**Background**

A national health service buys prosthetic parts by tender and hands them out through its fitting workshops. Adults who have lost an arm above the elbow need an unpowered elbow and forearm, to go between a socket made for the wearer and a separate hand. They use it at home, at work and outdoors all year. This module is for the left arm. About 300 are needed a year.

**Goals**

- The forearm moves from straight to at least 105° of flexion, and holds at any angle, not only at set positions.
- Held at any angle, it carries 10 kg at the wrist.
- The forearm also turns about the upper arm by at least 40° each way, and stays put under the weight of a 500 g hand.
- The sound hand frees and holds the elbow with no more than 10 N. The wearer can also do so while that hand is busy.
- Fitting workshops can adjust and repair it with hand tools.

**Constraints**

- Mass: at most 650 g, without socket and hand.
- Elbow: at most 95 mm across, apart from its controls. Elbow axis to socket end: at most 90 mm. Elbow axis to wrist face: at least 230 mm before trimming.
- Socket joint: 80 mm outside diameter, with four radial M3 screws 90° apart, 7 mm from the end.
- Wrist: the hand's seat is 48 mm in diameter. The clinic drills its fixing holes.
- The hand's 2 mm control cords must be led past the elbow.
- Use from −40 to 40 °C, under a sleeve, with sweat, rain and oily hands. It must survive a 1 m drop.
- ISO 22523 applies; strength is to be shown by test.
- The maker is a small orthopaedic component firm with machining, sheet, wire, moulding, laminating, printing and finishing in house or nearby, and the usual suppliers of castings, springs, fasteners and heat treatment.

## Design

**What the arm has to hold**

I make the forearm 255 mm long, so that the clinic can trim it. With 10 kg across the wrist, the elbow holds 98.1 N × 0.255 m = 25 N m, in either direction. For a knock or fall I look at three times that, 75 N m. The hand control may use 10 N over a stroke of about 9 mm, so only 0.09 J is available to free the lock.

**1. Put the lock round the elbow axis**

A locking strut in the forearm loses its lever as the elbow bends: 30 mm in mid-range falls to about 15 mm at the ends of 120°, and the strut then carries 1.7 kN. A lock round the axis has the same lever everywhere. It fits inside the elbow housing, which is 85 mm across its cord eyelets.

**2. Let the load do the gripping**

- A ratchet holds only at its teeth, so it fails the brief.
- A spring-clamped disc at 25 mm radius, with two faces and an oily friction of 0.1, needs 25 / (2 × 0.1 × 0.025) = 5 kN. Lifting that by 0.1 mm takes 0.5 J, over five times what the hand gives.
- Jaws that cock on a smooth rail need only light springs, because the load tightens them. I choose these, one jaw for each direction.

The rail is a ring of 22 mm inner and 28 mm outer radius, 8 mm wide. Each jaw bears on its inside with a 10 mm roller and on its outside with a flat floor, 14° apart. A drive pin at 9.8 mm radius pushes the jaw with 2.55 kN along the turn. The force balance gives about 7.5 kN at roller and floor. The friction needed is 25 / (7.5 × 22 + 7.4 × 28) = 0.067, whatever the load. I allow 0.08 for elastic give, so an oily rail should still hold.

The roller's contact pressure is about 2350 MPa: 7.5 kN on 7.4 mm of length, with a 5 mm radius inside a 22 mm one. That calls for hardened steel, and sweat calls for stainless, so rail and jaws are 420. The rail is a whole ring because its two round faces can then be ground in one holding.

One pin stands between the jaws. It pushes either and pulls neither, so the idle jaw isn't left wedged when a load is put down.

**3. Take the torque into a plastic housing**

The rail laps an aluminium 7075 sector, whose two feet slide between milled seats in the housing. Screws alone would bear on the nylon with their threads. Instead a 7 mm steel sleeve under a screw's head keys each foot through the wall. The sleeves work 73 mm apart, so each carries 25 / 0.073 = 342 N. On 7 × 4 mm of nylon that is 12 MPa, and 37 MPa at 75 N m.

On the forearm's side, two frame plates carry the drive pin. Their block is screwed to the shell's back, where two M4 screws share 25 N m / 47 mm = 530 N.

The 8 mm axle takes up to 3.3 kN between the sector's bush and the frame plates: 1.65 kN × 6.5 mm / 49.5 mm³ = 217 MPa. Type 303 stainless would carry that, but at 75 N m the stress is about 650 MPa and it would take a set. So the axle is turned from 17-4PH stainless aged to H1025, which yields at about 1000 MPa.

**4. Shell and housing**

Both are moulded in PA6-GF30. Hand-laid laminate suits 300 a year too, but its thickness varies, and seats, ears and spares must repeat here. Stainless straps are moulded into the shell's ears, so that the pivot screws bear on metal. The shell's wall starts at 2.3 mm and thickens toward the wrist, so that the long core draws. A front cut-out gives the flexed upper arm room.

Two rubber pads cushion extension, and a 4 mm pin stops the frame 6° later. A second pin ends flexion at 120°.

**5. Free the lock with a small stroke**

A lever on the side that faces the body rocks by 9°. One wire pushes and the other pulls, and each turns a release arm whose finger opens its jaw. The wires sit 14.5 and 11.5 mm from the lever's pivot, and hook in 18.3 and 15 mm from the arms' pivot, so both arms turn nearly alike.

A finger moves 1.6 mm, of which the first 1 mm is free. The jaw's stud moves 4.1 mm for 1 mm of the rail's width, so this covers 1 / 4.1 = 0.24 mm of wear and give before a finger props its jaw open. A slotted adjuster on each wire sets it by 1.5 mm each way.

**6. A second control for when the hand is busy**

A paddle under the upper arm is pressed against the body. The lever needs 44.9 × sin 9° = 7 mm of cable. A plain crank that pulls 8 mm in the paddle's 17° would reach 27 mm from its pivot, too much under an arm. So a strut drives the cable's nipple down a curved ramp, in a key whose channel reaches only 12 mm below the pivot. The sheath is held at both ends, so bending the elbow doesn't pull the wire.

**7. Upper-arm rotation at the ring**

The ring's bore stays open, so the bearing lies at its rim. The aluminium collar's flange is held between a bronze shim on a wave spring and a phenolic washer under a threaded retainer. The drag is 260 N × 2 faces × 36.5 mm × 0.25 = 4.7 N m, and half a turn of the M70 × 1 thread takes it all off. Three dogs end the turn at ±45°. Each carries 219 N at 25 N m.

**Making, at 300 a year**

- Moulded: shell, housing, paddle, knob, eyelets with their keepers, and anchor. The housing's seats are milled, and its sleeve holes reamed true to them.
- Turned: collar, seat ring, retainer, lock rail, axle, bushes, drive pin, sleeves, swivels, wire adjusters and cable fittings.
- Milled: sector, frame block and jaws. Jaws, rail and drive pin are then hardened and ground.
- Cut from sheet: straps, frame plates, release arms, lever, rocker, lever plate, key channel, shim, friction washer and pads.
- Formed from wire: springs and release wires.
- Sintered from nylon powder: the key's insert and strut, and the cord guide.
- Bought: rollers, dowels, screws, washers, rivets, clips, crimp sleeves, wave spring, cable and sheath.

**Assembly and service**

1. Press the flanged bushes into the housing.
2. Build the lock on the bench and slide it in. Fit axle, shear sleeves and the sector's three screws.
3. Fit eyelets, pads and cord guide.
4. Fit the adjusters with their swivels, then frame block, rocker and lever spring. Set each jaw and try the lock while it is open to view.
5. Slide the shell over it; fit the pivot and back screws.
6. Put the lever in through its slot and check that it reaches its full throw, as the guard plate leaves no clearance there: before release its slot must be lengthened toward the elbow. Then add the knob.
7. Stack the ring group, set its drag and screw it in.
8. Fit the key, lead the cable through into its adjuster and crimp the adjuster's tail on it. Screw the adjuster into the clevis and hang this on the lever, leaving a little slack.

A worn lock is reset with the shell off.

**Check against the brief**

- Flexion: met, 0 to 120° against 105°. Rotation: met, ±45° against ±40°.
- Any angle: met in principle, as the rail has no steps. On a dry rail a jaw may grip again 2 to 3° late, and the elbow winds up an estimated 1.5 to 2.5° at full load. To be tested.
- 10 kg at the wrist: holds by calculation, as the jaws need a friction of 0.08 and an oily rail gives about 0.1. Some oils give less, so it is to be tested with oil; if a jaw slips, its roller and floor must stand closer than 14°.
- Rotation under a 500 g hand: about 2 N m with the forearm, if the hand's centre lies 70 mm beyond the wrist, against 4.7 N m. Met by calculation when dry. At an oily 0.1 the drag is 4.7 × 0.1 / 0.25 = 1.9 N m, so it is missed: the ring needs a stiffer wave spring or a seal. A side load above 18 N at the wrist turns it.
- 10 N at the hand: an estimated 5 N with the forearm supported. With a hand hanging on the lock it is 13 to 18 N, so missed. The fingers' free travel costs this force. For 18 / 2 = 9 N the knob must sit twice as far from the lever's pivot, at 117 mm; wires and cable keep their travel. On an arm cranked toward the wrist it would stand 101 mm along the shell from the pivot, and rise off the shell by 101 × sin 9° = 16 mm. Lifted straight off the shell it would still take 18 × 58.4 / 101 = 10.4 N, so it must stand farther out yet, or be drawn toward the elbow as well. How the hand lifts it there, under a sleeve that mustn't snag, and how stiff the arm must be still have to be worked out. As the 18 N is an estimate, the force has to be measured. Above about 3 N m on a dry rail, the forearm must be supported first; whether the brief allows that is open, and I ask the buyer.
- Sound hand busy: the key frees the elbow, at an estimated 10 N with the forearm supported, which leaves no margin and must be measured. Otherwise it takes up to 35 N, so the limit is missed there. 10 N would take 3.5 times the paddle's travel, too much under an arm, so I ask the buyer whether that limit binds the key.
- Mass: not yet sure, at an estimated 638 g without cable. With a steel collar of 98 g it would be 701 g. So the collar is of hard-anodised 7075, at 98 × 2.8 / 7.9 = 35 g, which brings 701 − 98 + 35 = 638 g; its M3 threads and its wear on the retainer have to be tested. The 12 g left are about what the cable needs, with nothing over for a longer arm at the knob. That is tight, so the module has to be weighed: if it is over, the shell must lose up to 25 mm at the wrist, which saves 5π × 0.3 × 2.5 cm³ × 1.36 g/cm³ = 16 g.
- Sizes: met, at 85 mm (at most 95), 78.5 mm (at most 90) and 255 mm (at least 230).
- Socket and wrist: met, at 80 mm with four M3 holes 7 mm from the end, and 48 mm. Cords: the 3.2 mm eyelets take them, but their run over the whole flexion is to be tested.
- Hand tools: met for adjustment, with screwdrivers, a 1.5 mm hexagon key and a two-lug key. Repair takes hand pliers as well: a new cable gets a new copper adjuster, whose 4 mm tail is crimped on it, as solder would need more than hand tools. The tail's grip, and its fit in the clevis once squeezed, have to be tested. Pressed, riveted and glued parts are replaced with their carriers, which I have the maker supply ready-built as spares.
- Cold, wet, 1 m drop and ISO 22523: to be tested. At 75 N m the axle reaches about 650 of its 1000 MPa, and the roller, at 2350 × √3 = 4070 MPa, may mark the rail: a wider rail or a larger roller has to be worked out. The NBR pads will stiffen near −40 °C, so they need a rubber made for that cold.
- Sleeve: not shown, as the knob stands about 28 mm off the shell; snagging has to be tested.

**A stiff knob and a stiff key**

The model that follows has neither a longer arm for the knob nor a lighter key. The arm holds up its release, and so do the guard plate's slot, the ring's drag when oily, the roller's pressure, the pads' rubber and the buyer's answers on the key and on freeing a loaded elbow.

design.py (build123d, millimetres) builds the pieces and their assembly, and ends with product, the parts list, where each made piece names the folder of its shop programs. Its other words: bodies: what moves as one, the first standing still; joins: how the copies of a body hold; joints: a tree, each at 0 in the pose drawn; after: joints that move first; holds_by: the pair that keeps a setting, or hand, or load; flexible: thin and springy; stops: copies that meet at the end of a range; loops: pins that close a linkage; couples: gears, screws, belts and cables; followers: pushed along until they touch; springs: their two ends; cables: drawn only; order: each copy with the way it comes from, and how far; show: about six seconds of the product at work; stands: false if it is held, hung or bolted down; mounted: what a wall, door or bench holds; set: formed after fitting; part_of: the larger machine; carries: the load of its use; yearly: how many are made in a year; spec: the ratings, loads, sizes and flows of such a product; tools: tool points with their payload; tolerances: datums, sizes and fits that matter, by piece. Part 1 of 3:

FILE: design.py
"""Passive elbow-forearm module with a stepless lock, a side lever and an underarm key."""
import functools
import math

from build123d import *


# ---- Skeleton. Forearm and housing are drawn about the elbow axis: +x to the shoulder, +y to the back, +z to the lever.
AXIS_Z = 72
POSE, FLEXION, ROTATION = 56, 120, 45
WRIST_X, WRIST_Y, WRIST_BORE, WRIST_DEPTH = -255, -8, 48, 40
SOCKET_END, SOCKET_D = 78.5, 80  # 80 mm socket joint
PAYLOAD_KG = 10

# ---- Forearm shell. Rows: x, centre y, depth to the front, depth to the back, half width, fullness of the front.
SHELL_ROWS = [(WRIST_X, WRIST_Y, 26.5, 26.5, 26.5, 2), (-195, WRIST_Y, 26.5, 26.5, 26.5, 2), (-171, -7, 27.5, 27.8, 27.8, 2),
              (-141, -5.5, 29, 30, 30, 2.05), (-112, -4, 30.5, 32.2, 32.2, 2.1), (-92, -3.3, 31.2, 33.8, 33.8, 2.15),
              (-75, -2.8, 31.7, 35.1, 35.1, 2.2), (-62, -2.2, 32.6, 36.4, 36.5, 2.2), (-49, -1.3, 34, 38.2, 37.9, 2.2),
              (-36, -0.4, 36, 39.8, 38.4, 2.2), (-22, 0, 37.5, 40.7, 38.6, 2.2), (-3, 0, 38, 41.1, 38.9, 2.2)]
SHELL_END, EAR_END = SHELL_ROWS[-1][0], -6.8
SHELL_WALL, BACK_BLEND = 2.3, 33  # the wall, and the degrees over which the side blends into the back
TAPER_START = (-180, -75)  # where the wall starts to thicken toward the wrist, at the back and at the front
DRAFT, CORE_DRAFT = 1, 0.6
CUTOUT = [(0, 80), (-7, 78.5), (-20.5, 74.5), (-30.5, 71), (-43.5, 67), (-53.5, 62.5), (-60.5, 57), (-67.5, 47), (-72.5, 34), (-75, 18),
          (-75, 0), (-71.5, -19), (-66, -36), (-61, -47), (-55, -56), (-44, -65.5), (-30.5, -71), (-20.5, -74.5), (-7, -78.5), (0, -80)]  # x, degrees from the front
CUTOUT_ROUND = 1
SEAM_Z, SEAM_W, SEAM_H, SEAM_END = 4.8, 0.6, 0.15, -120
EAR_IN, BAND_W = 33.9, 16.6  # raised band over each strap
SADDLE_AT, SADDLE_SLOPE, SADDLE_WALL = (-55, 32.3), 11, 3.4  # flat seat of the lock frame on the back wall
SADDLE_X, SADDLE_SCREWS = (-17.8, 15.5), (-6, 7.5)  # its ends and its two screws

# ---- Elbow hinge
STRAP_W, STRAP_T, STRAP_Z = 13, 3, 35.2
TANG_T, TANG_KNEE, TANG_END, TANG_TIP = 1.5, -28, -40, 9  # thin, so that the nylon covers it well on both sides
STRAP_HOLE_D, STRAP_HOLE_Y = 3.3, 3.8
AXLE_D, AXLE_PLAY, AXLE_TAP = 8, 0.04, 10
BUSH_D, BUSH_TIGHT, BUSH_CLOSING = 10, 0.04, 0.03  # in the sector, where its bore closes as it is pressed in
BUSH_L, BUSH_FLANGE, BUSH_PROUD, KNURL_TIGHT = 4, 1.9, 0.1, 0.08  # in the housing

# ---- Elbow housing. Angles round it run from the back toward the lever.
DOME_R, DOME_BLEND, HOUSING_WALL = 38, 6, 3
RIM_X, RIM_R, RIM_BORE = 58.5, 41.5, 80.4
FLAT_Z, FLAT_WALL, STEP_ANGLE, STEP_OFFSET = 33.1, 3.8, 44, 9
SLOT_IN, SLOT_OUT, SLOT_FRONT = 7, 17, 17.5
SLOT_BACK = 9.5
NOTCH_X, NOTCH_W, NOTCH_Z = 6.5, 7, 20.5
RING_SCREW_X, RING_SCREW_ANGLES = 50, range(30, 360, 60)
EYELET_X, EYELET_ANGLES, CORD_D = 30.5, (22, 158, 202, 338), 3.2
EYELET_RINGS = [(0, 10, 6.25), (0.8, 9.8, 6.1), (1.6, 8.2, 5), (2.1, 5.2, 3.6)]  # height, half length, half width
EYELET_STEM, EYELET_HOLE, EYELET_GRIP, KEEPER_HOLE = 7, 7.2, 3.4, 7.2
KEEPER_T, KEEPER_W, KEEPER_BACK, KEEPER_NOSE = 2, 10, 9.5, 6.5
PAD_OUT, PAD_IN, PAD_NOSE, PAD_KNEE = 39.5, 31.5, 34, 2.5
GUIDE_L, GUIDE_T, GUIDE_IN, GUIDE_OUT = 9, 4, 30, 37

# ---- Upper-arm rotation, as distances along the ring's axis from the elbow
COLLAR_WALL, COLLAR_FOOT, COLLAR_HOLE_X, COLLAR_ANGLE = 2, 55, 71.5, 37
LUG_FROM, LUG_TO, LUG_SPAN, LUG_ROOT, FRONT_TOOTH = 58.7, 60.5, 13, 1.25, 5
DOGS, DOG_SPAN, DOG_H, DOG_BORE, LUG_SPARE = 3, 15, 1.7, 74.6, 1  # dogs on collar and seat ring end the turn, before the lugs reach the nylon
SEAT_FROM, SEAT_TO, SEAT_D, SEAT_BORE, RIM_FROM = 42, 53, 77.6, 77.75, 53.5
RING_THREAD, RING_PITCH, RING_THREAD_TO, RING_PLAY = 70, 1, 47, 0.08  # M70 x 1
FLANGE_T, FRICTION_T, SHIM_T = 1.5, 0.5, 1
RETAINER_BORE, RETAINER_D, RETAINER_LIP = 66, 75.6, 1.5
RETAINER_NOTCH, RETAINER_NOTCH_H = 3, 0.8
WAVE_T, WAVES, WAVE_ID, WAVE_OD, WAVE_FREE = 0.8, 7, 70.4, 74.2, 1.5  # 260 N and 4.7 N m of drag; half a turn of the retainer takes it all off
GRUB_ANGLE, GRUB_HOLE, GRUB_L = 0, 3.5, 4

# ---- Stepless lock: two jaws cock on a ground rail, one for each direction
# One drive pin between the jaws pushes either and pulls neither, so the idle jaw stays behind under load, and nothing is left wedged when the load is put down.
RAIL_IN, RAIL_OUT, RAIL_EDGE, SECTOR_T = 22, 28, 0.3, 8  # the rail is a whole ring, so that it can be ground round
RAIL_LAP, RAIL_PLAY, RAIL_ROOM, RAIL_RELIEF_R, RAIL_RELIEF = 5, 0.02, 0.3, 1, 0.2  # its idle side laps the sector, on a spigot and against two shoulders
RAIL_SCREW_STEP, RAIL_SCREW_HOLE = 48, 3.2
HUB_R, HUB_FILLET, SPOKE_X, SPOKE_LEAN, TOE_Y, TOE_FILLET = 7, 4, 8, 6, 29.2, 2
FOOT_Y, FOOT_PLAY, FOOT_TAP, FOOT_DRILL = 34.5, 0.03, 6.5, 7.7  # the feet are parallel, and slide between two milled seats
FRONT_FOOT, BACK_FOOT, HEEL_L, HEEL_H, HEEL_PLAY = (-0.8, 19.5), (3.5, 15), 2.8, 1.4, 0.2  # the heels only stop the sector as it slides in, and then stand clear
TOE_SLANT = 15  # the back toe's end clears the open jaw when the pads are squeezed
FOOT_SEAT_STOCK, FOOT_CUTTER = 0.2, 16
TOE_SCREW, SHEAR_SCREWS = (2.5, 180), [(12.5, 180), (8, 0)]  # x, angle round the housing
SHEAR_D, SHEAR_BORE, SHEAR_PLAY, SHEAR_EDGE = 7, 4.1, 0.02, 0.2  # a sleeve under a screw's head keys each foot through the wall, and takes the torque both ways
SHEAR_SPIGOT, SHEAR_SPIGOT_L, SHEAR_RECESS = 5.8, 1.1, 1.2  # its spigot stands in a recess of the foot
LOCK_ANGLE = 63  # middle of the jaws, behind the forearm's axis
DRIVE_R, DRIVE_D, DRIVE_END_D, DRIVE_L = 9.8, 5, 4, 33  # its shoulders space the frame plates
CLIP_Z, CLIP_GROOVE, CLIP_D, CLIP_T, CLIP_PLAY = 14.7, 3.2, 7, 0.6, 0.05  # DIN 6799
CRADLE_R, CRADLE_ANGLE, CRADLE_LIPS = 4, 115, (90, 145)  # the hollow that the drive pin bears in, open so that the jaw centres itself on the rail
JAW_T, JAW_GAP, JAW_R, JAW_FACE, JAW_SIDE, JAW_CORNER, JAW_AXLE_ROOM = 14.4, 8.4, 33.2, 3, 12.3, 23.5, 5.5
JAW_RELIEF_D, JAW_RELIEF_Z = 1.5, 3.55  # two holes round off the slot's corners
GRIP_ANGLE, CONTACT_ANGLE = 33.5, 19.5  # where a jaw touches the rail inside and outside: it holds 25 N m from a friction of 0.08, wet or oily too
GRIP_D, GRIP_L, GRIP_BOSS, GRIP_TIGHT = 10, 14, 7.5, 0.02  # 7.5 kN and 2350 MPa at 25 N m
STUD_R, STUD_ANGLE, STUD_D, STUD_END, STUD_BOSS, STUD_ROOT = 11.5, 113, 4, 15.4, 3.2, 0.5  # on the jaw's tail, for its spring and its release arm
JAW_SPRING_WIRE, JAW_SPRING_R, JAW_SPRING_PITCH, JAW_SPRING_TURNS, JAW_SPRING_PRELOAD = 1, 2.9, 1.1, 2, 22
JAW_SPRING_HOLE, JAW_SPRING_BEND, JAW_SPRING_TIP = 1.3, 1.5, 2.5
JAW_LAG, JAW_PEG_Z = 0.8, 4.7  # each spring's fixed tip reaches in behind the other jaw, which can stay behind by so much and is then taken along
ARM_T, ARM_HUB, ARM_W, ARM_PLAY, ARM_FILLET = 1.5, 3.3, 4.4, 0.05, 6
ARM_PIVOT_R, ARM_PIN_D, ARM_PIN_L, ARM_HOOKS = 15.5, 3, 24, (33.8, 30.5)  # the push wire takes the outer hole and the pull wire the inner one, so that both fingers move 1.6
FINGER_W, FINGER_BEND, FINGER_TIP = 4, 8, 3.6  # it gives like a spring: a jaw too loaded to open puts about 250 N on the wire, and no more
FINGER_HOOK, FINGER_HOOK_R = 55, 2.3
JAW_OPENING = 5  # degrees, at most
LOST_MOTION = 1  # between finger and stud, which moves 4.1 for 1 of the rail's width; the rest of the stroke frees the jaw by 0.13
PIN_TIGHT = 0.03  # holes of pressed pins are reamed so much under size
STOP_D, STOP_L, STOP_ARM = 4, 18, 15.5  # two pins end flexion and extension, so far along the frame
PAD_SQUEEZE = 6  # the pads touch so many degrees sooner, and take up the 1.6 J of a falling forearm and hand before the pin is reached

# ---- Lock frame and lever
FRAME_IN, FRAME_T, FRAME_FRONT = 7.5, 2, 10.85
FRAME_BACK, FRAME_BOLT = 28, (-50.5, 24)  # the screws stand behind the wires
FRAME_HUB, FRAME_NOSE, FRAME_CHIN, FRAME_LOBE = 7, (14, 18.5), (-19, -1), 3  # nose and chin meet the stop pins
FRAME_TAIL, FRAME_KNEE, FRAME_WAIST = (-48.5, -54.5), -36, (-25, 19)
BLOCK_END, BLOCK_KNEE, BLOCK_NOSE, BLOCK_NOSE_R = -40.5, -62.5, -67, 5
POST_TAP, SADDLE_TAP, PEG_D, PEG_DEPTH = 8, 6, 1.4, 4
LEVER_X, LEVER_Z, LEVER_T, LEVER_THROW = -61.5, -3.5, 1.5, 9
ROCKER_W, ROCKER_T, ROCKER_TOP, ROCKER_END = 9.5, 3, 31.5, -19  # heights from the pivot
ROCKER_STEP, ROCKER_STEP_DEPTH = -5.5, 0.3
LEVER_W, LEVER_NECK, LEVER_TAIL, LEVER_SHOULDER, LEVER_TOP = 9.3, 7.5, 13, 19, 64.7
UPPER_ARM, LOWER_ARM, CLEVIS_ARM, KNOB_ARM = 14.5, -11.5, 44.9, 58.4
LAP_ARM, FORK_PLAY = 27, 0.2  # the lever's forked foot straddles the upper swivel, and one screw holds it to the rocker
LIMIT_ARM, LIMIT_D, LIMIT_L, LIMIT_PROUD, LIMIT_SLOT_W, LIMIT_SLOT_DEPTH = 7.8, 3, 8, 1.8, 3.2, 2  # a pin in the block ends the rocker's throw both ways
SLEEVE_D, SLEEVE_BORE, SLEEVE_PLAY, END_PLAY = 6, 4.1, 0.06, 0.1
SWIVEL_D, SWIVEL_L, SWIVEL_NECK, SWIVEL_FLATS, SWIVEL_FLAT_L, SWIVEL_WIRE = 6, 10, 5, 5, 8.4, 4.4
WIRE_D, WIRE_BEND, WIRE_Z, WIRE_TAIL, WIRE_KNEE = 2, 3, 13.6, 2.5, 6.5
WIRE_HOLE, WIRE_THREAD, WASHER_T, CRIMP_D, CRIMP_L = 2.1, 5.5, 0.5, 3.6, 1.8
TRIM_D, TRIM_PLAY, TRIM_COLLAR, TRIM_ENDS, TRIM_MOUTH = 3.6, 0.05, 5, (-5, 4.5), 3  # an adjuster on each wire's M2 thread sets it by 1.5 each way
TRIM_SLOT_W, TRIM_SLOT_DEPTH, TRIM_EDGE = 0.6, 1, 0.2
SPRING_X, SPRING_Z, SPRING_WIRE, SPRING_R, SPRING_PITCH = -51.5, -2.8, 1.1, 3.85, 1.2
SPRING_LOOP, SPRING_LOOP_R, SPRING_HOOK = 120, 4, 1.8
SPRING_WRAP, SPRING_SHORT, SPRING_PRELOAD = 570, 6, 24  # 2 N at the knob, and 5 N with both jaws open
PLATE_X, PLATE_Z, PLATE_SLOPE, PLATE_LEAN = -64.5, 33.3, 6.5, 22
PLATE_L, PLATE_W, PLATE_T, PLATE_RIVETS, PLATE_GRIP = 39.5, 11, 1, 32.5, 4.5
PLATE_SLOT_W, PLATE_SLOT = 2.6, (-11, 13.2)
KNOB_FOOT, KNOB_H, KNOB_BASE, KNOB_TOP, KNOB_ROUND = 52.4, 12.5, (9.6, 6.4), (14.6, 8.6), 3
CLEVIS_D, CLEVIS_HEAD, CLEVIS_BARREL_D, CLEVIS_END = 6.5, 5.5, 5.3, 17.5
CLEVIS_FLATS, CLEVIS_SLOT, CLEVIS_GAP, CLEVIS_TAP = 5.2, 4.8, 2, 8
ADJUSTER_OUT, ADJUSTER_L, ADJUSTER_HEAD, ADJUSTER_HEAD_L, ADJUSTER_RELIEF = 5.4, 12, 3.6, 2, 1.5

# ---- Cable and its anchor
CABLE_D, SHEATH_D = 1, 4
ADJUSTER_TAIL_D, ADJUSTER_TAIL_L = 2.1, 4  # slim, so that it still enters the clevis once it is squeezed
ANCHOR_X, ANCHOR_Z, ANCHOR_LEAN = -22.2, 37.8, 6  # its bore lies in the lever's plane
ANCHOR_L, ANCHOR_W, ANCHOR_H, ANCHOR_AXIS, ANCHOR_WALL = 15, 6.8, 8.4, 5.2, 2.5
ANCHOR_RIVET, ANCHOR_LUG_R, ANCHOR_LUG_T, ANCHOR_GRIP = (-2.3, 6.9), 4.2, 2, 7
ANCHOR_ROUND, ANCHOR_LUG_ROUND = 2.8, 0.7
RIVET_D, RIVET_HOLE, RIVET_SINK = 2, 2.1, 3.2
SHEATH_LOOP = [(3, 13, 41.5), (47, 15, 8), (49, 17, -20), (35, 16, -47), (8, 4, -63), (-22, -16, -63)]  # round the back of the housing, and under it

# ---- Underarm key, drawn about the paddle's pivot: +x to the cable, +z to the paddle
KEY_AT, KEY_YAW, KEY_ROLL = (-97.6, -68.5, 12.5), 36, -30
KEY_W, KEY_T, KEY_BEND, KEY_FLOOR, KEY_NOTCH, KEY_TOP, KEY_NOSE, KEY_TAIL = 15, 1, 3.5, -12, -6.3, 4.2, -12.5, 39
KEY_SCREW_X, KEY_SCREW_HOLE, KEY_HOLES, KEY_HOLE_D = 37.5, 2.7, (2, 32.5), 2.5
PADDLE_OPEN, PADDLE_THROW, PADDLE_RIM, PADDLE_ROUND, PADDLE_END_R, PADDLE_PIN = 26, 17, 1.4, 3.8, 4, (34, 5.6)
PADDLE_ROWS = [(-17, 3.4, 2.6), (-15, 5.2, 3), (-11.5, 6.7, 3.8), (-7, 7.4, 4.9), (0, 7.5, 6.3), (8, 7.5, 7.7), (16, 7.5, 8.8), (24, 7.5, 9.6),
               (32, 7.5, 10), (37, 7.3, 9.8), (39, 6.6, 9.1), (40, 5.4, 7.8)]  # x, half width, height
PADDLE_WALL, PADDLE_CHEEK, PADDLE_HUB, PADDLE_RIB, KEY_SLEEVE_D = 1.5, (3.9, 6.3), 3.6, 1.2, 4
STRUT_W, STRUT_T, STRUT_BELLY = 4.8, 4, (9.5, 7)
STRUT_FORK_W, STRUT_FORK_L, STRUT_FORK_R, STRUT_GAP, STRUT_GAP_L = 7.6, 5.5, 3.1, 2.2, 4  # its forked foot lets the wire pull at the nipple's middle
STRUT_PIN_D, STRUT_PIN_L, STRUT_PIN_TIGHT = 2, 14, 0.05  # a solid pin, tight in the paddle and free in the strut
# The strut drives the wire's nipple down a ramp: 8 mm of wire, 7 for the lever and the rest slack.
# The ramp flattens as the strut leans, so that the two stay within 48 degrees of each other and bind only above a friction of 0.75.
STRUT_FOOT, RAMP_ANGLE, RAMP_R, RAMP_PLAY = (24, -3), 32, 16, 0.3
NIPPLE_D, NIPPLE_L, NIPPLE_HOLE_D = 3, 12, 1.2
INSERT_X, INSERT_Z, INSERT_TAIL, INSERT_ROUND, KEY_CABLE_Z = (12, 52.5), (-7, 3.9), (10.6, -8.2, 3), 1.2, -2.9
INSERT_WALL_X, INSERT_CHEEK, INSERT_ROOF, KEY_SOCKET = 42, 2.4, (33, 2.4), 8
INSERT_SOLE, INSERT_SOLE_T, INSERT_HEEL_PLAY = (5.5, 28), 1.8, 0.15  # sole and heel keep it from turning either way on its sleeve
KEY_SPRING_WIRE, KEY_SPRING_R, KEY_SPRING_PITCH, KEY_SPRING_TURNS = 1, 2.8, 1.1, 5
KEY_SPRING_TIPS, KEY_SPRING_PRELOAD = (8, 12), 32

# ---- Screws: thread, head diameter, head height or crown
PITCH = {2: 0.4, 2.5: 0.45, 3: 0.5, 4: 0.7, 5: 0.8}
SUNK_HEAD = {2.5: (4.7, 0.6), 3: (5.6, 0.75), 4: (7.4, 1), 5: (9.2, 1.25)}  # GOST 17474
ROUND_HEAD = {2.5: (4.5, 1.7), 3: (5.5, 2.1), 4: (7, 2.8)}  # GOST 17473
PAN_HEAD = {4: (8, 2.4)}  # ISO 1580
HEAD_LAND, LEAD_IN = 0.2, 0.3

BASE = (Align.CENTER, Align.CENTER, Align.MIN)
HUNG = (Align.CENTER, Align.CENTER, Align.MAX)
CORNER = (Align.MIN, Align.MIN, Align.MIN)


def sin(degrees):
    return math.sin(math.radians(degrees))


def cos(degrees):
    return math.cos(math.radians(degrees))


def tan(degrees):
    return math.tan(math.radians(degrees))


def polar(radius, angle):
    return radius * cos(angle), radius * sin(angle)


def turned(point, angle):
    return point[0] * cos(angle) - point[1] * sin(angle), point[0] * sin(angle) + point[1] * cos(angle)


# ---- Sizes that follow from those above
ARC_START = polar(DOME_R, 90 + DOME_BLEND)
ARC_R = math.dist(ARC_START, (RIM_X, RIM_R)) ** 2 / (2 * ((RIM_X - ARC_START[0]) * sin(DOME_BLEND) - (RIM_R - ARC_START[1]) * cos(DOME_BLEND)))
ARC_CENTRE = polar(DOME_R - ARC_R, 90 + DOME_BLEND)
FLANGE_TO = COLLAR_FOOT + FLANGE_T
RETAINER_SEAT = FLANGE_TO + FRICTION_T
RETAINER_TO = RETAINER_SEAT + RETAINER_LIP
GRIP_R = RAIL_IN - GRIP_D / 2
RAIL_SEAT = SECTOR_T / 2 - RAIL_LAP
FRAME_OUT = FRAME_IN + FRAME_T
ARM_Z = FRAME_OUT + END_PLAY
ROCKER_BACK = FRAME_FRONT - END_PLAY
LEVER_Y = ROCKER_BACK + LEVER_T / 2
SLEEVE_L = ROCKER_T + 2 * END_PLAY
KEY_IN = KEY_W / 2 - KEY_T
STRUT_HEAD = turned(PADDLE_PIN, PADDLE_OPEN)
STRUT_L = math.dist(STRUT_HEAD, STRUT_FOOT)
RAMP_CENTRE = Vector(STRUT_FOOT) + Vector(polar(RAMP_R, 90 + RAMP_ANGLE))
SOLE_TOP = KEY_FLOOR + KEY_T + INSERT_SOLE_T


def housing_r(x):
    """Outer radius of the housing's cone."""
    return ARC_CENTRE[1] + math.sqrt(ARC_R**2 - (x - ARC_CENTRE[0]) ** 2)


def radial(x, angle, radius, lean=0):
    """A place on the housing with z pointing out of it and x along it."""
    return Rot(angle - 90, 0, 0) * Pos(x, 0, radius) * Rot(0, -lean, 0)


def ring_radial(z, angle, radius):
    """A place on a ring whose own axis is z."""
    return Rot(0, 0, angle) * Pos(radius, 0, z) * Rot(0, 90, 0)


def behind(radius, angle):
    """A point of the lock, at an angle behind the forearm's axis."""
    return polar(radius, 180 - angle)


def facing(x, y, z):
    """A place whose z points out of the forearm's front."""
    return Pos(x, y, z) * Rot(90, 0, 0)


def ramp_angle(press):
    """The ramp's slope under the nipple, when the paddle is pressed by so many degrees."""
    head = Vector(turned(PADDLE_PIN, PADDLE_OPEN - press)) - RAMP_CENTRE
    return 90 + math.degrees(math.atan2(head.Y, head.X) - math.acos((RAMP_R**2 + head.length**2 - STRUT_L**2) / (2 * RAMP_R * head.length)))


RING_SCREWS = [radial(RING_SCREW_X, a, housing_r(RING_SCREW_X) + HEAD_LAND) for a in RING_SCREW_ANGLES]
FEET = [(180, FRONT_FOOT), (0, BACK_FOOT)]
SECTOR_SCREWS = [TOE_SCREW, *SHEAR_SCREWS]
FOOT_HOLES = [radial(x, a, FOOT_Y) for x, a in SECTOR_SCREWS]
SHEAR_SEATS = FOOT_HOLES[1:]
SHEAR_HEAD = round(housing_r(SHEAR_SCREWS[1][0]) + HEAD_LAND - FOOT_Y, 2)  # from the foot to the rim of a sleeve's screw
TOE_HEAD = radial(*TOE_SCREW, housing_r(TOE_SCREW[0]))
SHEAR_HEADS = [seat * Pos(0, 0, SHEAR_HEAD) for seat in SHEAR_SEATS]
SADDLE = Pos(*SADDLE_AT) * Rot(0, 0, SADDLE_SLOPE) * Rot(-90, 0, 0)
BACK_SCREWS = [SADDLE * Pos(x, 0, SADDLE_WALL) for x in SADDLE_SCREWS]
EYELETS = [radial(EYELET_X, a, housing_r(EYELET_X), math.degrees(math.asin((ARC_CENTRE[0] - EYELET_X) / ARC_R))) for a in EYELET_ANGLES]
SPOKE = Pos(SPOKE_X, 0) * Rot(0, 0, -SPOKE_LEAN)
RAIL_SCREWS = [polar((RAIL_IN + RAIL_OUT) / 2, k * RAIL_SCREW_STEP - SPOKE_LEAN) for k in (-1, 0, 1)]
DRIVE_PIN, ARM_PIN, *WIRE_HOOKS = [behind(r, LOCK_ANGLE) for r in (DRIVE_R, ARM_PIVOT_R, *ARM_HOOKS)]
GRIP, STUD = polar(GRIP_R, GRIP_ANGLE), polar(STUD_R, STUD_ANGLE)
JAW_SPRING_PEG = turned((GRIP_R, GRIP_BOSS + JAW_LAG + JAW_SPRING_WIRE / 2), GRIP_ANGLE)
JAW_MIDDLE = (GRIP_ANGLE + CONTACT_ANGLE) / 2
JAW_CENTRE = polar(DRIVE_R * cos(JAW_MIDDLE), JAW_MIDDLE)  # an opening jaw rocks about this point, with equal room at roller and floor
SWIVELS = [Vector(LEVER_X, FRAME_FRONT + SWIVEL_WIRE, LEVER_Z + arm) for arm in (UPPER_ARM, LOWER_ARM)]
LIMIT_SHIFT, LIMIT_HEIGHT = polar(LIMIT_ARM, 90 - LEVER_THROW / 2)
LIMIT_PIN = (LEVER_X + LIMIT_SHIFT, LEVER_Z + LIMIT_HEIGHT)
FRAME_POSTS = [(LEVER_X, LEVER_Z), (SPRING_X, SPRING_Z)]
PLATE = Pos(PLATE_X, LEVER_Y - PLATE_T / 2 * sin(PLATE_LEAN), PLATE_Z) * Rot(0, -PLATE_SLOPE, 0) * Rot(-PLATE_LEAN, 0, 0)
PLATE_HOLES = [(side * PLATE_RIVETS / 2, 0) for side in (-1, 1)]
ANCHOR = Pos(ANCHOR_X, LEVER_Y - ANCHOR_AXIS * sin(ANCHOR_LEAN), ANCHOR_Z) * Rot(-ANCHOR_LEAN, 0, 0)
CLEVIS_RISE = math.degrees(math.atan2(ANCHOR_Z + ANCHOR_AXIS * cos(ANCHOR_LEAN) - LEVER_Z - CLEVIS_ARM, ANCHOR_X - ANCHOR_L / 2 - LEVER_X))
ANCHOR_HOLES = [(ANCHOR_RIVET[0], side * ANCHOR_RIVET[1]) for side in (-1, 1)]
RAMP_SWEEP = RAMP_ANGLE - ramp_angle(PADDLE_THROW)
CHIN_EDGE, NOSE_EDGE = [math.degrees(math.atan2(y, x) + side * math.asin((FRAME_HUB - FRAME_LOBE) / math.hypot(x, y))) for side, (x, y) in ((-1, FRAME_CHIN), (1, FRAME_NOSE))]
STOP_PINS = [turned((STOP_ARM, side * (FRAME_HUB + STOP_D / 2)), angle) for side, angle in ((1, CHIN_EDGE + FLEXION), (-1, NOSE_EDGE - PAD_SQUEEZE))]


# ---------------------------------------------------------------- shared features
def spun(outline):
    """A turned body about z from its half section of (radius, z) points."""
    with BuildPart() as body:
        with BuildSketch(Plane.XZ):
            Polygon(*outline, align=None)
        revolve(axis=Axis.Z)
    return body.part


def tube_section(bore, outside, z0, z1, edge):
    """The half section of a ring with its four edges broken."""
    a, b = bore / 2, outside / 2
    return [(a + edge, z0), (b - edge, z0), (b, z0 + edge), (b, z1 - edge), (b - edge, z1), (a + edge, z1), (a, z1 - edge), (a, z0 + edge)]


def sunk_hole(thread, depth, bore=0):
    """A clearance hole, or a sleeve's bore, with a 90 degree seat for a countersunk head whose top is at z = 0."""
    head, shank = SUNK_HEAD[thread][0] / 2, bore / 2 or thread / 2 + 0.15
    return spun([(0, 2), (head + HEAD_LAND, 2), (head + HEAD_LAND, 0), (shank, shank - head - HEAD_LAND), (shank, -depth), (0, -depth)])


def tapped_hole(thread, depth, drilled=0):
    """A blind thread from z = 0 down, with the drill's run-on."""
    core, floor = (thread - PITCH[thread]) / 2, -(drilled or depth + 3 * PITCH[thread])
    return spun([(0, 0), (thread / 2, 0), (thread / 2, -depth), (core, -depth), (core, floor), (0, floor - core * tan(31))])


def lead_in(diameter):
    """The chamfer at the mouth of a bore, at z = 0."""
    return spun([(0, 1), (diameter / 2 + LEAD_IN, 1), (diameter / 2 + LEAD_IN, 0), (0, -diameter / 2 - LEAD_IN)])


def both_mouths(centre, z0, z1):
    return [Pos(*centre, z1), Pos(*centre, z0) * Rot(180, 0, 0)]


def flat_ring(bore, outside, thickness):
    with BuildPart() as ring:
        with BuildSketch():
            Circle(outside / 2)
            Circle(bore / 2, mode=Mode.SUBTRACT)
        extrude(amount=thickness)
    return ring.part


def wire_path(start, heading, toward, moves):
    """The centre line of a wire formed by ("FEED", length), ("TURN", angle), ("BEND", angle, radius) and ("COIL", angle, radius, pitch)."""
    at, heading, toward, lengths = Vector(start), Vector(heading).normalized(), Vector(toward).normalized(), []
    for kind, size, *rest in moves:
        normal = heading.cross(toward)
        if kind == "TURN":
            toward = toward * cos(size) + normal * sin(size)
            continue
        if kind == "FEED":
            path = Edge.make_line(at, at + heading * size)
        elif kind == "BEND":
            path = Edge.make_circle(rest[0], Plane(at + toward * rest[0], x_dir=-toward, z_dir=normal), 0, size)
        else:
            path = Plane(at + toward * rest[0], x_dir=-toward, z_dir=normal * math.copysign(1, rest[1])) * Edge.make_helix(abs(rest[1]), abs(rest[1]) * size / 360, rest[0], lefthand=rest[1] < 0)
        if kind != "FEED":
            heading, toward = heading * cos(size) + toward * sin(size), toward * cos(size) - heading * sin(size)
        lengths.append(path)
        at = path @ 1
    return lengths


def bent_wire(diameter, *form):
    lengths = wire_path(*form)
    with BuildPart() as wire:
        with BuildSketch(Plane(lengths[0] @ 0, z_dir=lengths[0] % 0)):
            Circle(diameter / 2)
        sweep(path=Wire(lengths), transition=Transition.TRANSFORMED)
    return wire.part


# ---------------------------------------------------------------- forearm
def shell_row(x):
    """The shell's sizes at x, on smooth curves through the rows."""
    rates = [[(v - u) / (b[0] - a[0]) for u, v in zip(a, b)] for a, b in zip(SHELL_ROWS, SHELL_ROWS[1:])]
    slopes = [rates[0], *([2 * p * q / (p + q) if p * q > 0 else 0 for p, q in zip(a, b)] for a, b in zip(rates, rates[1:])), rates[-1]]
    x = min(max(x, WRIST_X), SHELL_END)
    k = max(i for i, row in enumerate(SHELL_ROWS[:-1]) if row[0] <= x)
    h = SHELL_ROWS[k + 1][0] - SHELL_ROWS[k][0]
    t = (x - SHELL_ROWS[k][0]) / h
    return [(1 + 2 * t) * (1 - t) ** 2 * a + t * (1 - t) ** 2 * h * p + t * t * (3 - 2 * t) * b + t * t * (t - 1) * h * q
            for a, b, p, q in zip(SHELL_ROWS[k], SHELL_ROWS[k + 1], slopes[k], slopes[k + 1])][1:]


def shell_point(x, angle, inset=0):
    """A point of the skin, at an angle from the back toward the lever."""
    centre, front, back, half, full = shell_row(x)
    if cos(angle) < 0:
        radius = ((-cos(angle) / front) ** full + (abs(sin(angle)) / half) ** full) ** (-1 / full)
    else:
        t = min(math.degrees(math.asin(cos(angle))) / BACK_BLEND, 1)
        radius = half + (back - half) * t * t * (3 - 2 * t)
    return Vector(x, centre + (radius - inset) * cos(angle), (radius - inset) * sin(angle))


def shell_wall(x, angle):
    # The wall thickens toward the wrist, most at the straight front, so that the core draws
    back, front = [max(start - x, 0) * tan(CORE_DRAFT) for start in TAPER_START]
    return SHELL_WALL + back + (front - back) * (1 - cos(angle)) / 2


@functools.cache
def shell_body(hollow):
    """The forearm's skin, or the room inside it."""
    first, last, count, sections = WRIST_X - 3 * hollow, SHELL_END + hollow, 24, []
    for k in range(count + 1):
        x = first + (last - first) * k / count
        points = [shell_point(x, a, hollow * shell_wall(x, a)) for a in range(0, 360, 10)]
        sections.append(Wire([Edge.make_spline(points, periodic=True, parameters=list(range(37)))]))
    return Solid.make_loft(sections)


def tang_outline():
    side = [(EAR_END, STRAP_W / 2), (TANG_KNEE, STRAP_W / 2), (TANG_END, TANG_TIP / 2)]
    return side + [(x, -y) for x, y in reversed(side)]


def anchor_foot(grow=0):
    """The outline that the sheath anchor stands on."""
    with BuildSketch() as foot:
        Rectangle(ANCHOR_L + 2 * grow, ANCHOR_W + 2 * grow)
        with Locations((ANCHOR_RIVET[0], 0)):
            SlotCenterToCenter(2 * ANCHOR_RIVET[1], 2 * (ANCHOR_LUG_R + grow), rotation=90)
        fillet([v for v in foot.vertices() if abs(v.X - ANCHOR_RIVET[0] - ANCHOR_LUG_R - grow) < 0.01 and abs(v.Y) < ANCHOR_W / 2 + grow + 0.01], 2.5)
    return foot.sketch


def land(place, x0, x1, width):
    """A flat seat on the inside of the wall, from x0 to x1 in a place whose z points outward; toward the wrist it runs out with the core's draft."""
    plane, half = Plane(place), width / 2
    out = Vector(0, plane.z_dir.Y, plane.z_dir.Z).normalized()
    end, start = [plane.from_local_coords((x, 0, 0)) for x in (x1, x0)]
    spine = [end, start, start - Vector(70, 0, 0) - out * 70 * tan(DRAFT)]
    across = out.cross(Vector(1, 0, 0))
    sections = []
    for point in spine:
        flare = half + (end.X - point.X) * tan(DRAFT)
        sections.append(Wire.make_polygon([point + across * flare, point - across * flare, point - across * (flare + 3) + out * 9, point + across * (flare + 3) + out * 9]))
    return Solid.make_loft(sections, ruled=True)


@functools.cache
def shell_room():
    with BuildPart() as room:
        add(shell_body(1))
        for side in (0, 180):  # bands over the straps
            add(land(Rot(side, 0, 0) * Pos(0, 0, EAR_IN) * Rot(0, -CORE_DRAFT, 0), TANG_END, 0, BAND_W), mode=Mode.SUBTRACT)
        add(land(SADDLE, *SADDLE_X, 2 * FRAME_IN + 0.6), mode=Mode.SUBTRACT)
        add(land(PLATE * Pos(0, 0, PLATE_T - PLATE_GRIP), -PLATE_RIVETS / 2 - 2, PLATE_RIVETS / 2 + 2, 4), mode=Mode.SUBTRACT)  # seats of the rivets' tails
        for hole in ANCHOR_HOLES:
            add(land(ANCHOR * Pos(*hole, ANCHOR_LUG_T - ANCHOR_GRIP), -2, 2, 4), mode=Mode.SUBTRACT)
    return room.part


def shell_cutout():
    with BuildPart() as cutout:
        for depth in (2, 42):
            with BuildSketch(Plane.XZ.offset(depth)):
                with BuildLine():
                    edge = Spline([(x, depth * tan(a)) for x, a in CUTOUT])
                    Line(edge @ 1, edge @ 0)
                make_face()
        loft(ruled=True)
    return cutout.part


@functools.cache
def shell_opened():
    """The skin with its cut-out, whose edge is rounded."""
    with BuildPart() as opened:
        add(shell_body(0))
        add(shell_cutout(), mode=Mode.SUBTRACT)
        fillet(opened.edges().filter_by(lambda e: WRIST_X < e.center().X - 1 and e.center().Y < -SHELL_ROWS[0][2]), CUTOUT_ROUND)
    return opened.part


def ear_ends():
    """The ears end short of the straps' eyes."""
    return Solid.make_box(10, 50, 90, Plane((EAR_END, STRAP_W / 2 + 0.7 - 50, -45)))


def lever_way():
    with BuildPart() as way:
        with BuildSketch(Plane.XY.offset(26)):
            with Locations((PLATE_X + sum(PLATE_SLOT) / 2, LEVER_Y)):
                RectangleRounded(PLATE_SLOT[1] - PLATE_SLOT[0], PLATE_SLOT_W, 0.5)
        extrude(amount=14, taper=-DRAFT)
    return way.part


@functools.cache
def shell_skin():
    with BuildPart() as skin:
        add(shell_opened())
        with BuildSketch(Plane.XY.offset(SEAM_Z - SEAM_W / 2)):  # seam along the front, fading toward the cut-out
            with BuildLine():
                crest = []
                for x in range(WRIST_X + 1, SEAM_END, 12):
                    p = shell_point(x, 180 - math.degrees(math.asin(SEAM_Z / shell_row(x)[1])))
                    crest.append((x, p.Y - SEAM_H))
                seam = Spline(crest)
                Polyline(seam @ 1, (SEAM_END + 8, crest[-1][1] + 1.2), (crest[0][0], crest[0][1] + 1.2), seam @ 0)
            make_face()
        extrude(amount=SEAM_W)
        for place, foot in ((PLATE, plate_foot), (ANCHOR, anchor_foot)):  # flat seats of the lever plate and the sheath anchor
            extrude(Plane(place) * foot(0.5), amount=3, dir=(0, 0, 1), mode=Mode.SUBTRACT)
            extrude(Plane(place) * foot(), amount=2, dir=(0, 0, -1))
        add(lever_way(), mode=Mode.SUBTRACT)
    return skin.part


def plate_foot(grow=0):
    with BuildSketch() as foot:
        SlotOverall(PLATE_L + 2 * grow, PLATE_W + 2 * grow)
    return foot.sketch


def straps():
    return [Rot(side, 0, 0) * Pos(0, 0, STRAP_Z) * make_hinge_strap() for side in (0, 180)]


SHELL_RIVETS = [*(PLATE * Pos(*p) for p in PLATE_HOLES), *(ANCHOR * Pos(*p) for p in ANCHOR_HOLES)]
WRIST = Pos(WRIST_X, WRIST_Y, 0) * Rot(0, -90, 0)


def make_forearm_shell():
    with BuildPart() as shell:
        add(shell_skin())
        for hollow in (shell_room(), ear_ends(), *straps()):
            add(hollow, mode=Mode.SUBTRACT)
        with Locations(WRIST):
            bore = WRIST_BORE / 2
            add(spun([(0, 0), (bore + 0.5, 0), (bore, -0.5), (bore, -WRIST_DEPTH), (0, -WRIST_DEPTH - bore * tan(31))]), mode=Mode.SUBTRACT)
        with Locations(*SHELL_RIVETS):
            Cylinder(RIVET_HOLE / 2, 14, mode=Mode.SUBTRACT)
        with Locations(*BACK_SCREWS):
            add(sunk_hole(4, 6), mode=Mode.SUBTRACT)
    return shell.part


def strap_outline():
    with BuildSketch() as outline:
        Polygon((0, STRAP_W / 2), *tang_outline()[1:-1], (0, -STRAP_W / 2), align=None)
        Circle(STRAP_W / 2)
    return outline.sketch


STRAP_HOLES = [*((ANCHOR_X + ANCHOR_RIVET[0], side * STRAP_HOLE_Y) for side in (-1, 1)), (TANG_END + TANG_TIP / 2, 0)]  # the shell keys through them


def make_hinge_strap():
    with BuildPart() as strap:
        extrude(strap_outline(), amount=STRAP_T)
        with Locations((TANG_END, -STRAP_W, TANG_T)):  # thinner tang
            Box(EAR_END - TANG_END, 2 * STRAP_W, STRAP_T, align=CORNER, mode=Mode.SUBTRACT)
        with Locations((0, 0, STRAP_T)):
            add(sunk_hole(5, STRAP_T), mode=Mode.SUBTRACT)
        with Locations(*STRAP_HOLES):
            Hole(STRAP_HOLE_D / 2)
    return strap.part


def make_axle():
    """Aged to H1025, so that three times the rated load doesn't bend it for good."""
    with BuildPart() as axle:
        Cylinder((AXLE_D - AXLE_PLAY) / 2, 2 * STRAP_Z)
        chamfer(axle.edges().filter_by(GeomType.CIRCLE), 0.3)
        with Locations(Pos(0, 0, STRAP_Z), Pos(0, 0, -STRAP_Z) * Rot(180, 0, 0)):
            add(tapped_hole(5, AXLE_TAP), mode=Mode.SUBTRACT)
    return axle.part


def make_bush():
    return spun(tube_section(AXLE_D + BUSH_CLOSING, BUSH_D + BUSH_TIGHT, -SECTOR_T / 2, SECTOR_T / 2, 0.3))


def flanged_section():
    bore, seat, rim = (AXLE_D + BUSH_CLOSING) / 2, (BUSH_D + KNURL_TIGHT) / 2, STRAP_W / 2
    return [(bore + 0.3, -BUSH_L), (seat - 0.3, -BUSH_L), (seat, 0.3 - BUSH_L), (seat, 0), (rim, 0), (rim, BUSH_FLANGE - 0.3), (rim - 0.3, BUSH_FLANGE), (bore + 0.3, BUSH_FLANGE),
            (bore, BUSH_FLANGE - 0.3), (bore, 0.3 - BUSH_L)]


def make_flanged_bush():
    """Knurled where it sits in the nylon; its flange takes the elbow's side thrust."""
    return spun(flanged_section())


# ---------------------------------------------------------------- elbow housing
def housing_body(wall):
    """The dome and cone, or the room inside them."""
    with BuildPart() as body:
        with BuildSketch():
            with BuildLine():
                dome = CenterArc((0, 0), DOME_R - wall, 180, DOME_BLEND - 90)
                cone = TangentArc(dome @ 1, (RIM_X, RIM_R - wall), tangent=dome % 1)
                Polyline(cone @ 1, (RIM_X, 0), dome @ 0)
            make_face()
        revolve(axis=Axis.X)
    return body.part


def keeper_outline():
    with BuildSketch() as outline:
        with Locations(((KEEPER_NOSE - KEEPER_BACK) / 2, 0)):
            Rectangle(KEEPER_NOSE + KEEPER_BACK, KEEPER_W)
        fillet(outline.vertices().group_by(Axis.X)[-1], 4.5)
        fillet(outline.vertices().group_by(Axis.X)[0], 1.5)
    return outline.sketch


def lug_flank():
    """Degrees from a lug's middle to where the rim's tooth meets the fillet at its root."""
    short = LUG_ROOT - math.sqrt(LUG_ROOT**2 - (LUG_ROOT - (RIM_BORE - SOCKET_D) / 2) ** 2)
    return LUG_SPAN / 2 + math.degrees(2 * short / RIM_BORE)


def ear_flats(height, offset):
    """What is taken off both sides for the ears: a flat with draft, which ends in a slanted step."""
    with BuildPart() as flats:
        with Locations(Rot(0, 0, 90 - STEP_ANGLE) * Pos(offset - 60, -50, 20)):
            Box(60, 100, 30, align=CORNER)
        split(bisect_by=Plane(Pos(0, 0, height) * Rot(0, -CORE_DRAFT, 0)))
        mirror(about=Plane.XY)
    return flats.part


@functools.cache
def housing_room(stock=0):
    """With stock, the seats of ring and feet and the rim are as moulded, before they are milled to size."""
    seat, rim = SEAT_BORE / 2, RIM_BORE / 2
    with BuildPart() as room:
        add(housing_body(HOUSING_WALL))
        add(ear_flats(FLAT_Z - BUSH_PROUD - FLAT_WALL, STEP_OFFSET + HOUSING_WALL), mode=Mode.SUBTRACT)
        for angle, (x0, x1) in FEET:  # seats of the sector's feet
            add(land(radial(x1 + stock, angle, FOOT_Y - FOOT_SEAT_STOCK, CORE_DRAFT), x0 - x1, 0, SECTOR_T + 1), mode=Mode.SUBTRACT)
            if not stock:
                with BuildSketch(Plane.YZ.rotated((angle, 0, 0)).offset(x0 - 0.5)):
                    with Locations((FOOT_Y + FOOT_PLAY - FOOT_CUTTER / 2, 0)):
                        SlotCenterToCenter(SECTOR_T + 1, FOOT_CUTTER, rotation=90)
                extrude(amount=x1 - x0 + 1)
        with Locations(Rot(0, 90, 0)):  # seat of the ring group
            add(spun([(0, SEAT_FROM), (seat - 2 * stock, SEAT_FROM), (seat - stock, RIM_FROM - 0.5 - stock), (seat + 0.5, RIM_FROM), (rim - 1.5 * stock, RIM_FROM),
                      (rim - stock, RIM_X), (0, RIM_X)]))
    return room.part


def housing_slots():
    """Two slots round the dome, for the lock frame and the hand's cords."""
    with BuildPart() as slots:
        for x, y in ((SLOT_FRONT, -45), (SLOT_BACK, 0)):
            spread = (x + 45) * tan(CORE_DRAFT)
            with BuildSketch(Plane.XZ.offset(-y)):
                Polygon((-45, SLOT_IN - spread), (x, SLOT_IN), (x, SLOT_OUT), (-45, SLOT_OUT + spread), align=None)
            extrude(amount=-45)
        mirror(about=Plane.XY)
    return slots.part


def housing_notch():
    with BuildPart() as notch:
        with BuildSketch(Plane.XZ.offset(22)):
            with Locations((NOTCH_X, NOTCH_Z - 4)):
                RectangleRounded(NOTCH_W, 8, 1.5)
        extrude(amount=45, taper=-DRAFT)
    return notch.part


@functools.cache
def housing_skin():
    reach = ROTATION + LUG_SPARE + lug_flank()
    with BuildPart() as skin:
        add(housing_body(0))
        add(ear_flats(FLAT_Z - BUSH_PROUD, STEP_OFFSET), mode=Mode.SUBTRACT)
        for start, span in ((COLLAR_ANGLE + 180 - reach - FRONT_TOOTH, FRONT_TOOTH), (COLLAR_ANGLE + 180 + reach, 180 - 2 * reach)):  # teeth beside the way of the collar's lugs
            with BuildSketch(Plane.XY.rotated((start, 0, 0))):
                with Locations((RIM_X, RIM_BORE / 2)):
                    Rectangle(LUG_TO - RIM_X, RIM_R - RIM_BORE / 2, align=Align.MIN)
            revolve(axis=Axis.X, revolution_arc=span)
        add(housing_slots(), mode=Mode.SUBTRACT)
    return skin.part


GRUB_WAY = radial(RING_SCREW_X, GRUB_ANGLE, RIM_R)
BUSH_MOUTHS = both_mouths((0, 0), BUSH_PROUD - FLAT_Z, FLAT_Z - BUSH_PROUD)


def make_elbow_housing():
    with BuildPart() as housing:
        add(housing_skin())
        add(housing_room(), mode=Mode.SUBTRACT)
        add(housing_notch(), mode=Mode.SUBTRACT)
        Cylinder(BUSH_D / 2, 2 * FLAT_Z, mode=Mode.SUBTRACT)
        with Locations(*BUSH_MOUTHS):
            add(lead_in(BUSH_D), mode=Mode.SUBTRACT)
        with Locations(*RING_SCREWS):
            add(sunk_hole(3, 6), mode=Mode.SUBTRACT)
        with Locations(TOE_HEAD):
            add(sunk_hole(4, 6), mode=Mode.SUBTRACT)
        with Locations(*SHEAR_HEADS):  # reamed for the shear sleeves
            add(sunk_hole(4, 6, SHEAR_D), mode=Mode.SUBTRACT)
        with Locations(GRUB_WAY):  # way to the retainer's set screw
            Cylinder(GRUB_HOLE / 2, 8, mode=Mode.SUBTRACT)
        with Locations(*EYELETS):
            Cylinder(EYELET_HOLE / 2, 10, mode=Mode.SUBTRACT)
    return housing.part

def make_cord_eyelet():
    top, stem, cord = EYELET_RINGS[-1][0], EYELET_GRIP + KEEPER_T, CORD_D / 2
    with BuildPart() as eyelet:
        for z, a, b in EYELET_RINGS:
            with BuildSketch(Plane.XY.offset(z)):
                Ellipse(a, b)
        loft()
        Cylinder(EYELET_STEM / 2, stem, align=HUNG)
        chamfer(eyelet.edges().group_by(Axis.Z)[0], 0.3)
        with BuildSketch(Plane.XZ):  # a bell mouth at each end spares the cord
            with BuildLine():
                Polyline((cord + 1.3, top), (0, top), (0, -stem), (cord + 1, -stem))
                TangentArc((cord, 1.2 - stem), (cord + 1, -stem), tangent=(0, -1))
                Line((cord, 1.2 - stem), (cord, top - 1.6))
                TangentArc((cord, top - 1.6), (cord + 1.3, top), tangent=(0, 1))
            make_face()
        revolve(axis=Axis.Z, mode=Mode.SUBTRACT)
    return eyelet.part


def make_eyelet_keeper():
    with BuildPart() as keeper:
        extrude(keeper_outline(), amount=KEEPER_T, taper=3)
        fillet(keeper.edges().group_by(Axis.Z)[-1], 0.6)
        Hole(KEEPER_HOLE / 2)
    return keeper.part


def pad_outline():
    with BuildSketch() as outline:
        Polygon((SHELL_END, PAD_NOSE), (PAD_KNEE, PAD_NOSE), (PAD_KNEE + PAD_NOSE - PAD_IN, PAD_IN), (SLOT_BACK, PAD_IN), (SLOT_BACK, PAD_OUT), (SHELL_END, PAD_OUT), align=None)
        fillet(outline.vertices(), 0.5)
    return outline.sketch


def make_extension_pad():
    """Hard rubber of 90 Shore A."""
    with BuildPart() as pad:
        extrude(pad_outline(), amount=SLOT_OUT - SLOT_IN)
    return pad.part


def make_cord_guide():
    """A slipper that carries the hand's cord over the edge of the outer slot."""
    with BuildPart() as guide:
        with BuildSketch():
            Polygon((0, 0), (GUIDE_L, 0), (GUIDE_L, GUIDE_OUT - GUIDE_IN), (2, GUIDE_OUT - GUIDE_IN), (0, GUIDE_OUT - GUIDE_IN - 2.5), align=None)
        extrude(amount=GUIDE_T)
        fillet(guide.edges().filter_by(Axis.Z).group_by(Axis.X)[1], 2)
        with Locations(Pos(GUIDE_L / 2, 2.4, 0) * Rot(0, 90, 0)):  # groove for the cord
            Cylinder(1.2, GUIDE_L, mode=Mode.SUBTRACT)
    return guide.part


# ---------------------------------------------------------------- upper-arm rotation
def collar_section():
    out, bore, lip = SOCKET_D / 2, SOCKET_D / 2 - COLLAR_WALL, (RING_THREAD + RING_PLAY) / 2
    return [(lip + 0.3, COLLAR_FOOT), (out - 0.4, COLLAR_FOOT), (out, COLLAR_FOOT + 0.4), (out, SOCKET_END - 0.3), (out - 0.3, SOCKET_END), (bore + 0.3, SOCKET_END),
            (bore, SOCKET_END - 0.3), (bore, FLANGE_TO), (lip + 0.3, FLANGE_TO), (lip, FLANGE_TO - 0.3), (lip, COLLAR_FOOT + 0.3)]


def lug_cutter_angle():
    """Degrees from a lug's middle to the centre of the fillet at its root."""
    return LUG_SPAN / 2 + math.degrees(math.asin(LUG_ROOT / (SOCKET_D / 2 + LUG_ROOT)))


COLLAR_HOLES = [COLLAR_ANGLE + a for a in range(0, 360, 90)]
SEAT_DOG_SPAN = 360 / DOGS - 2 * ROTATION - DOG_SPAN


def dogs(z, middle, span):
    """Evenly spaced teeth, from z up, round the outside of the wave spring."""
    with BuildPart() as teeth:
        for k in range(DOGS):
            with BuildSketch(Plane.XZ.rotated((0, 0, middle - span / 2 + k * 360 / DOGS))):
                with Locations((DOG_BORE / 2, z)):
                    Rectangle((SEAT_D - DOG_BORE) / 2, DOG_H, align=Align.MIN)
            revolve(axis=Axis.Z, revolution_arc=span)
    return teeth.part


def make_socket_collar():
    """Hard-anodised, as it slides on the shim and the friction washer and turns round the retainer."""
    with BuildPart() as collar:
        add(spun(collar_section()))
        add(dogs(COLLAR_FOOT - DOG_H, 0, DOG_SPAN))
        with BuildSketch(Plane.XY.offset(LUG_FROM)):  # two lugs
            with PolarLocations(0.001, 2, COLLAR_ANGLE):
                Polygon((0, 0), polar(2 * RIM_R, -lug_cutter_angle()), polar(2 * RIM_R, lug_cutter_angle()), align=None)
            Circle(RIM_R, mode=Mode.INTERSECT)
            Circle(SOCKET_D / 2 - 1, mode=Mode.SUBTRACT)
            for side in (-1, 1):
                with PolarLocations(SOCKET_D / 2 + LUG_ROOT + 1, 2, COLLAR_ANGLE + side * lug_cutter_angle()):
                    SlotCenterToCenter(2, 2 * LUG_ROOT, mode=Mode.SUBTRACT)  # root radius of the cutter
        extrude(amount=LUG_TO - LUG_FROM)
        with Locations(*[ring_radial(COLLAR_HOLE_X, a, SOCKET_D / 2) for a in COLLAR_HOLES]):  # M3 for the four screws of the socket
            Cylinder(1.5, 8, mode=Mode.SUBTRACT)
    return collar.part


def seat_section():
    out, thread, bore = SEAT_D / 2, RING_THREAD / 2, (RING_THREAD + RING_PLAY) / 2
    return [(thread, SEAT_FROM), (out - 0.5, SEAT_FROM), (out, SEAT_FROM + 0.5), (out, SEAT_TO), (bore + 0.3, SEAT_TO),
            (bore, SEAT_TO - 0.3), (bore, RING_THREAD_TO), (thread, RING_THREAD_TO)]


def make_seat_ring():
    with BuildPart() as seat:
        add(spun(seat_section()))
        add(dogs(SEAT_TO, 180 / DOGS, SEAT_DOG_SPAN))
        with Locations(*[ring_radial(RING_SCREW_X, a, SEAT_D / 2) for a in (*RING_SCREW_ANGLES, GRUB_ANGLE)]):
            Cylinder(1.5, 8, mode=Mode.SUBTRACT)
    return seat.part


def retainer_section():
    bore, thread, out, relief = RETAINER_BORE / 2, RING_THREAD / 2, RETAINER_D / 2, RING_THREAD / 2 - 0.7
    return [(bore + 0.5, SEAT_FROM), (relief, SEAT_FROM), (thread, SEAT_FROM + 0.7), (thread, RING_THREAD_TO - 1), (relief, RING_THREAD_TO - 1), (relief, RING_THREAD_TO + 1), (thread, RING_THREAD_TO + 1),
            (thread, RETAINER_SEAT), (out, RETAINER_SEAT), (out, RETAINER_TO - 0.3), (out - 0.3, RETAINER_TO), (bore + 1, RETAINER_TO), (bore, RETAINER_TO - 1),
            (bore, SEAT_FROM + 0.5)]


def make_retainer():
    with BuildPart() as retainer:
        add(spun(retainer_section()))
        with Locations((0, 0, RETAINER_TO - RETAINER_NOTCH_H)):  # two notches for the key that sets the drag
            Box(RETAINER_NOTCH, 2 * RETAINER_D, 2, align=BASE, mode=Mode.SUBTRACT)
    return retainer.part


def make_friction_washer():
    return flat_ring(RING_THREAD + 0.3, RETAINER_D, FRICTION_T)


def make_shim():
    """Bronze, so that the collar slides on it and not on the spring."""
    return flat_ring(RING_THREAD + 0.3, WAVE_OD, SHIM_T)


def make_wave_spring():
    """At its working height."""
    rise = (COLLAR_FOOT - SEAT_TO - SHIM_T - WAVE_T) / 2
    rims = [Edge.make_spline([Vector(*polar(d / 2, k * 45 / WAVES), rise * (1 - cos(45 * k))) for k in range(8 * WAVES)], periodic=True) for d in (WAVE_ID, WAVE_OD)]
    with BuildPart() as spring:
        extrude(Face.make_surface_from_curves(*rims), amount=WAVE_T, dir=(0, 0, 1))
    return spring.part


# ---------------------------------------------------------------- lock
def sector_outline(stock=0):
    """With stock, each foot and heel is that much larger."""
    front, back = [[(SPOKE_X + side * TOE_Y * tan(SPOKE_LEAN), side * TOE_Y), (x0 + (FOOT_Y - TOE_Y) * tan(slant), side * TOE_Y), (x0 - stock * tan(slant), side * (FOOT_Y + stock)),
                    (x1 + HEEL_PLAY - stock, side * (FOOT_Y + stock)), (x1 + HEEL_PLAY - stock, side * (FOOT_Y + HEEL_H)), (x1 + HEEL_L, side * (FOOT_Y + HEEL_H))]
                   for side, (x0, x1), slant in ((-1, FRONT_FOOT, 0), (1, BACK_FOOT, TOE_SLANT))]
    with BuildSketch() as outline:
        Circle(RAIL_OUT)
        split(bisect_by=Plane.YZ.offset(BACK_FOOT[1]))
        Polygon(*front, (front[-1][0], 0), (back[-1][0], 0), *back[::-1], align=None)
        SlotCenterPoint((SPOKE_X, 0), (0, 0), 2 * HUB_R)
        fillet(outline.vertices().filter_by(lambda v: v.X > 1 and abs(v.Y) < RAIL_OUT - 1), HUB_FILLET)
        fillet([outline.vertices().sort_by_distance(foot[0])[0] for foot in (front, back)], TOE_FILLET)
        fillet([outline.vertices().sort_by_distance(foot[k])[0] for foot in (front, back) for k in (1, 5)], 0.8)
        chamfer([outline.vertices().sort_by_distance(foot[2])[0] for foot in (front, back)], 0.5 + stock)
    return outline.sketch


def in_toe(x, angle):
    """Whether a foot's screw stands in its thin toe."""
    return x < SPOKE_X + cos(angle) * TOE_Y * tan(SPOKE_LEAN)


def make_lock_sector():
    """It carries the rail, the middle bush and the stop pins, and leads the torque into the housing."""
    with BuildPart() as sector:
        extrude(sector_outline(), amount=SECTOR_T / 2, both=True)
        with BuildSketch(Plane.XY.offset(RAIL_SEAT)):
            Circle(RAIL_OUT + RAIL_ROOM)
            Circle(RAIL_IN - RAIL_PLAY, mode=Mode.SUBTRACT)
        extrude(amount=RAIL_LAP, mode=Mode.SUBTRACT)
        Hole(BUSH_D / 2)
        with Locations(*both_mouths((0, 0), -SECTOR_T / 2, SECTOR_T / 2)):
            add(lead_in(BUSH_D), mode=Mode.SUBTRACT)
        with Locations(*[(*p, SECTOR_T / 2) for p in STOP_PINS]):
            add(lead_in(STOP_D), mode=Mode.SUBTRACT)
            Hole((STOP_D - PIN_TIGHT) / 2)
        with Locations(*RAIL_SCREWS):
            Hole(1.5)
        for place, screw in zip(FOOT_HOLES, SECTOR_SCREWS):
            with Locations(place):
                if in_toe(*screw):
                    Hole(2, FOOT_Y - RAIL_OUT)
                else:
                    add(tapped_hole(4, FOOT_TAP, FOOT_DRILL), mode=Mode.SUBTRACT)
        with Locations(*SHEAR_SEATS):
            CounterSinkHole(SHEAR_SPIGOT / 2, SHEAR_SPIGOT / 2 + SHEAR_EDGE, SHEAR_RECESS, counter_sink_angle=90)
    return sector.part


def shear_section():
    bore, spigot, body = SHEAR_BORE / 2, (SHEAR_SPIGOT - SHEAR_PLAY) / 2, (SHEAR_D - SHEAR_PLAY) / 2
    apex, mouth = SHEAR_HEAD - HEAD_LAND - SUNK_HEAD[4][0] / 2, body - SHEAR_EDGE
    return [(bore, -SHEAR_SPIGOT_L), (spigot - LEAD_IN, -SHEAR_SPIGOT_L), (spigot, LEAD_IN - SHEAR_SPIGOT_L), (spigot, 0), (body, 0), (body, apex + mouth), (mouth, apex + mouth), (bore, apex + bore)]


def make_shear_sleeve():
    """Its shoulder is z = 0. The screw's head seats in its cone and clamps it on the foot, metal on metal, so the nylon's creep can't loosen it."""
    return spun(shear_section())


RAIL_SHOULDER = SPOKE * Pos(-RAIL_PLAY, 0, RAIL_SEAT)
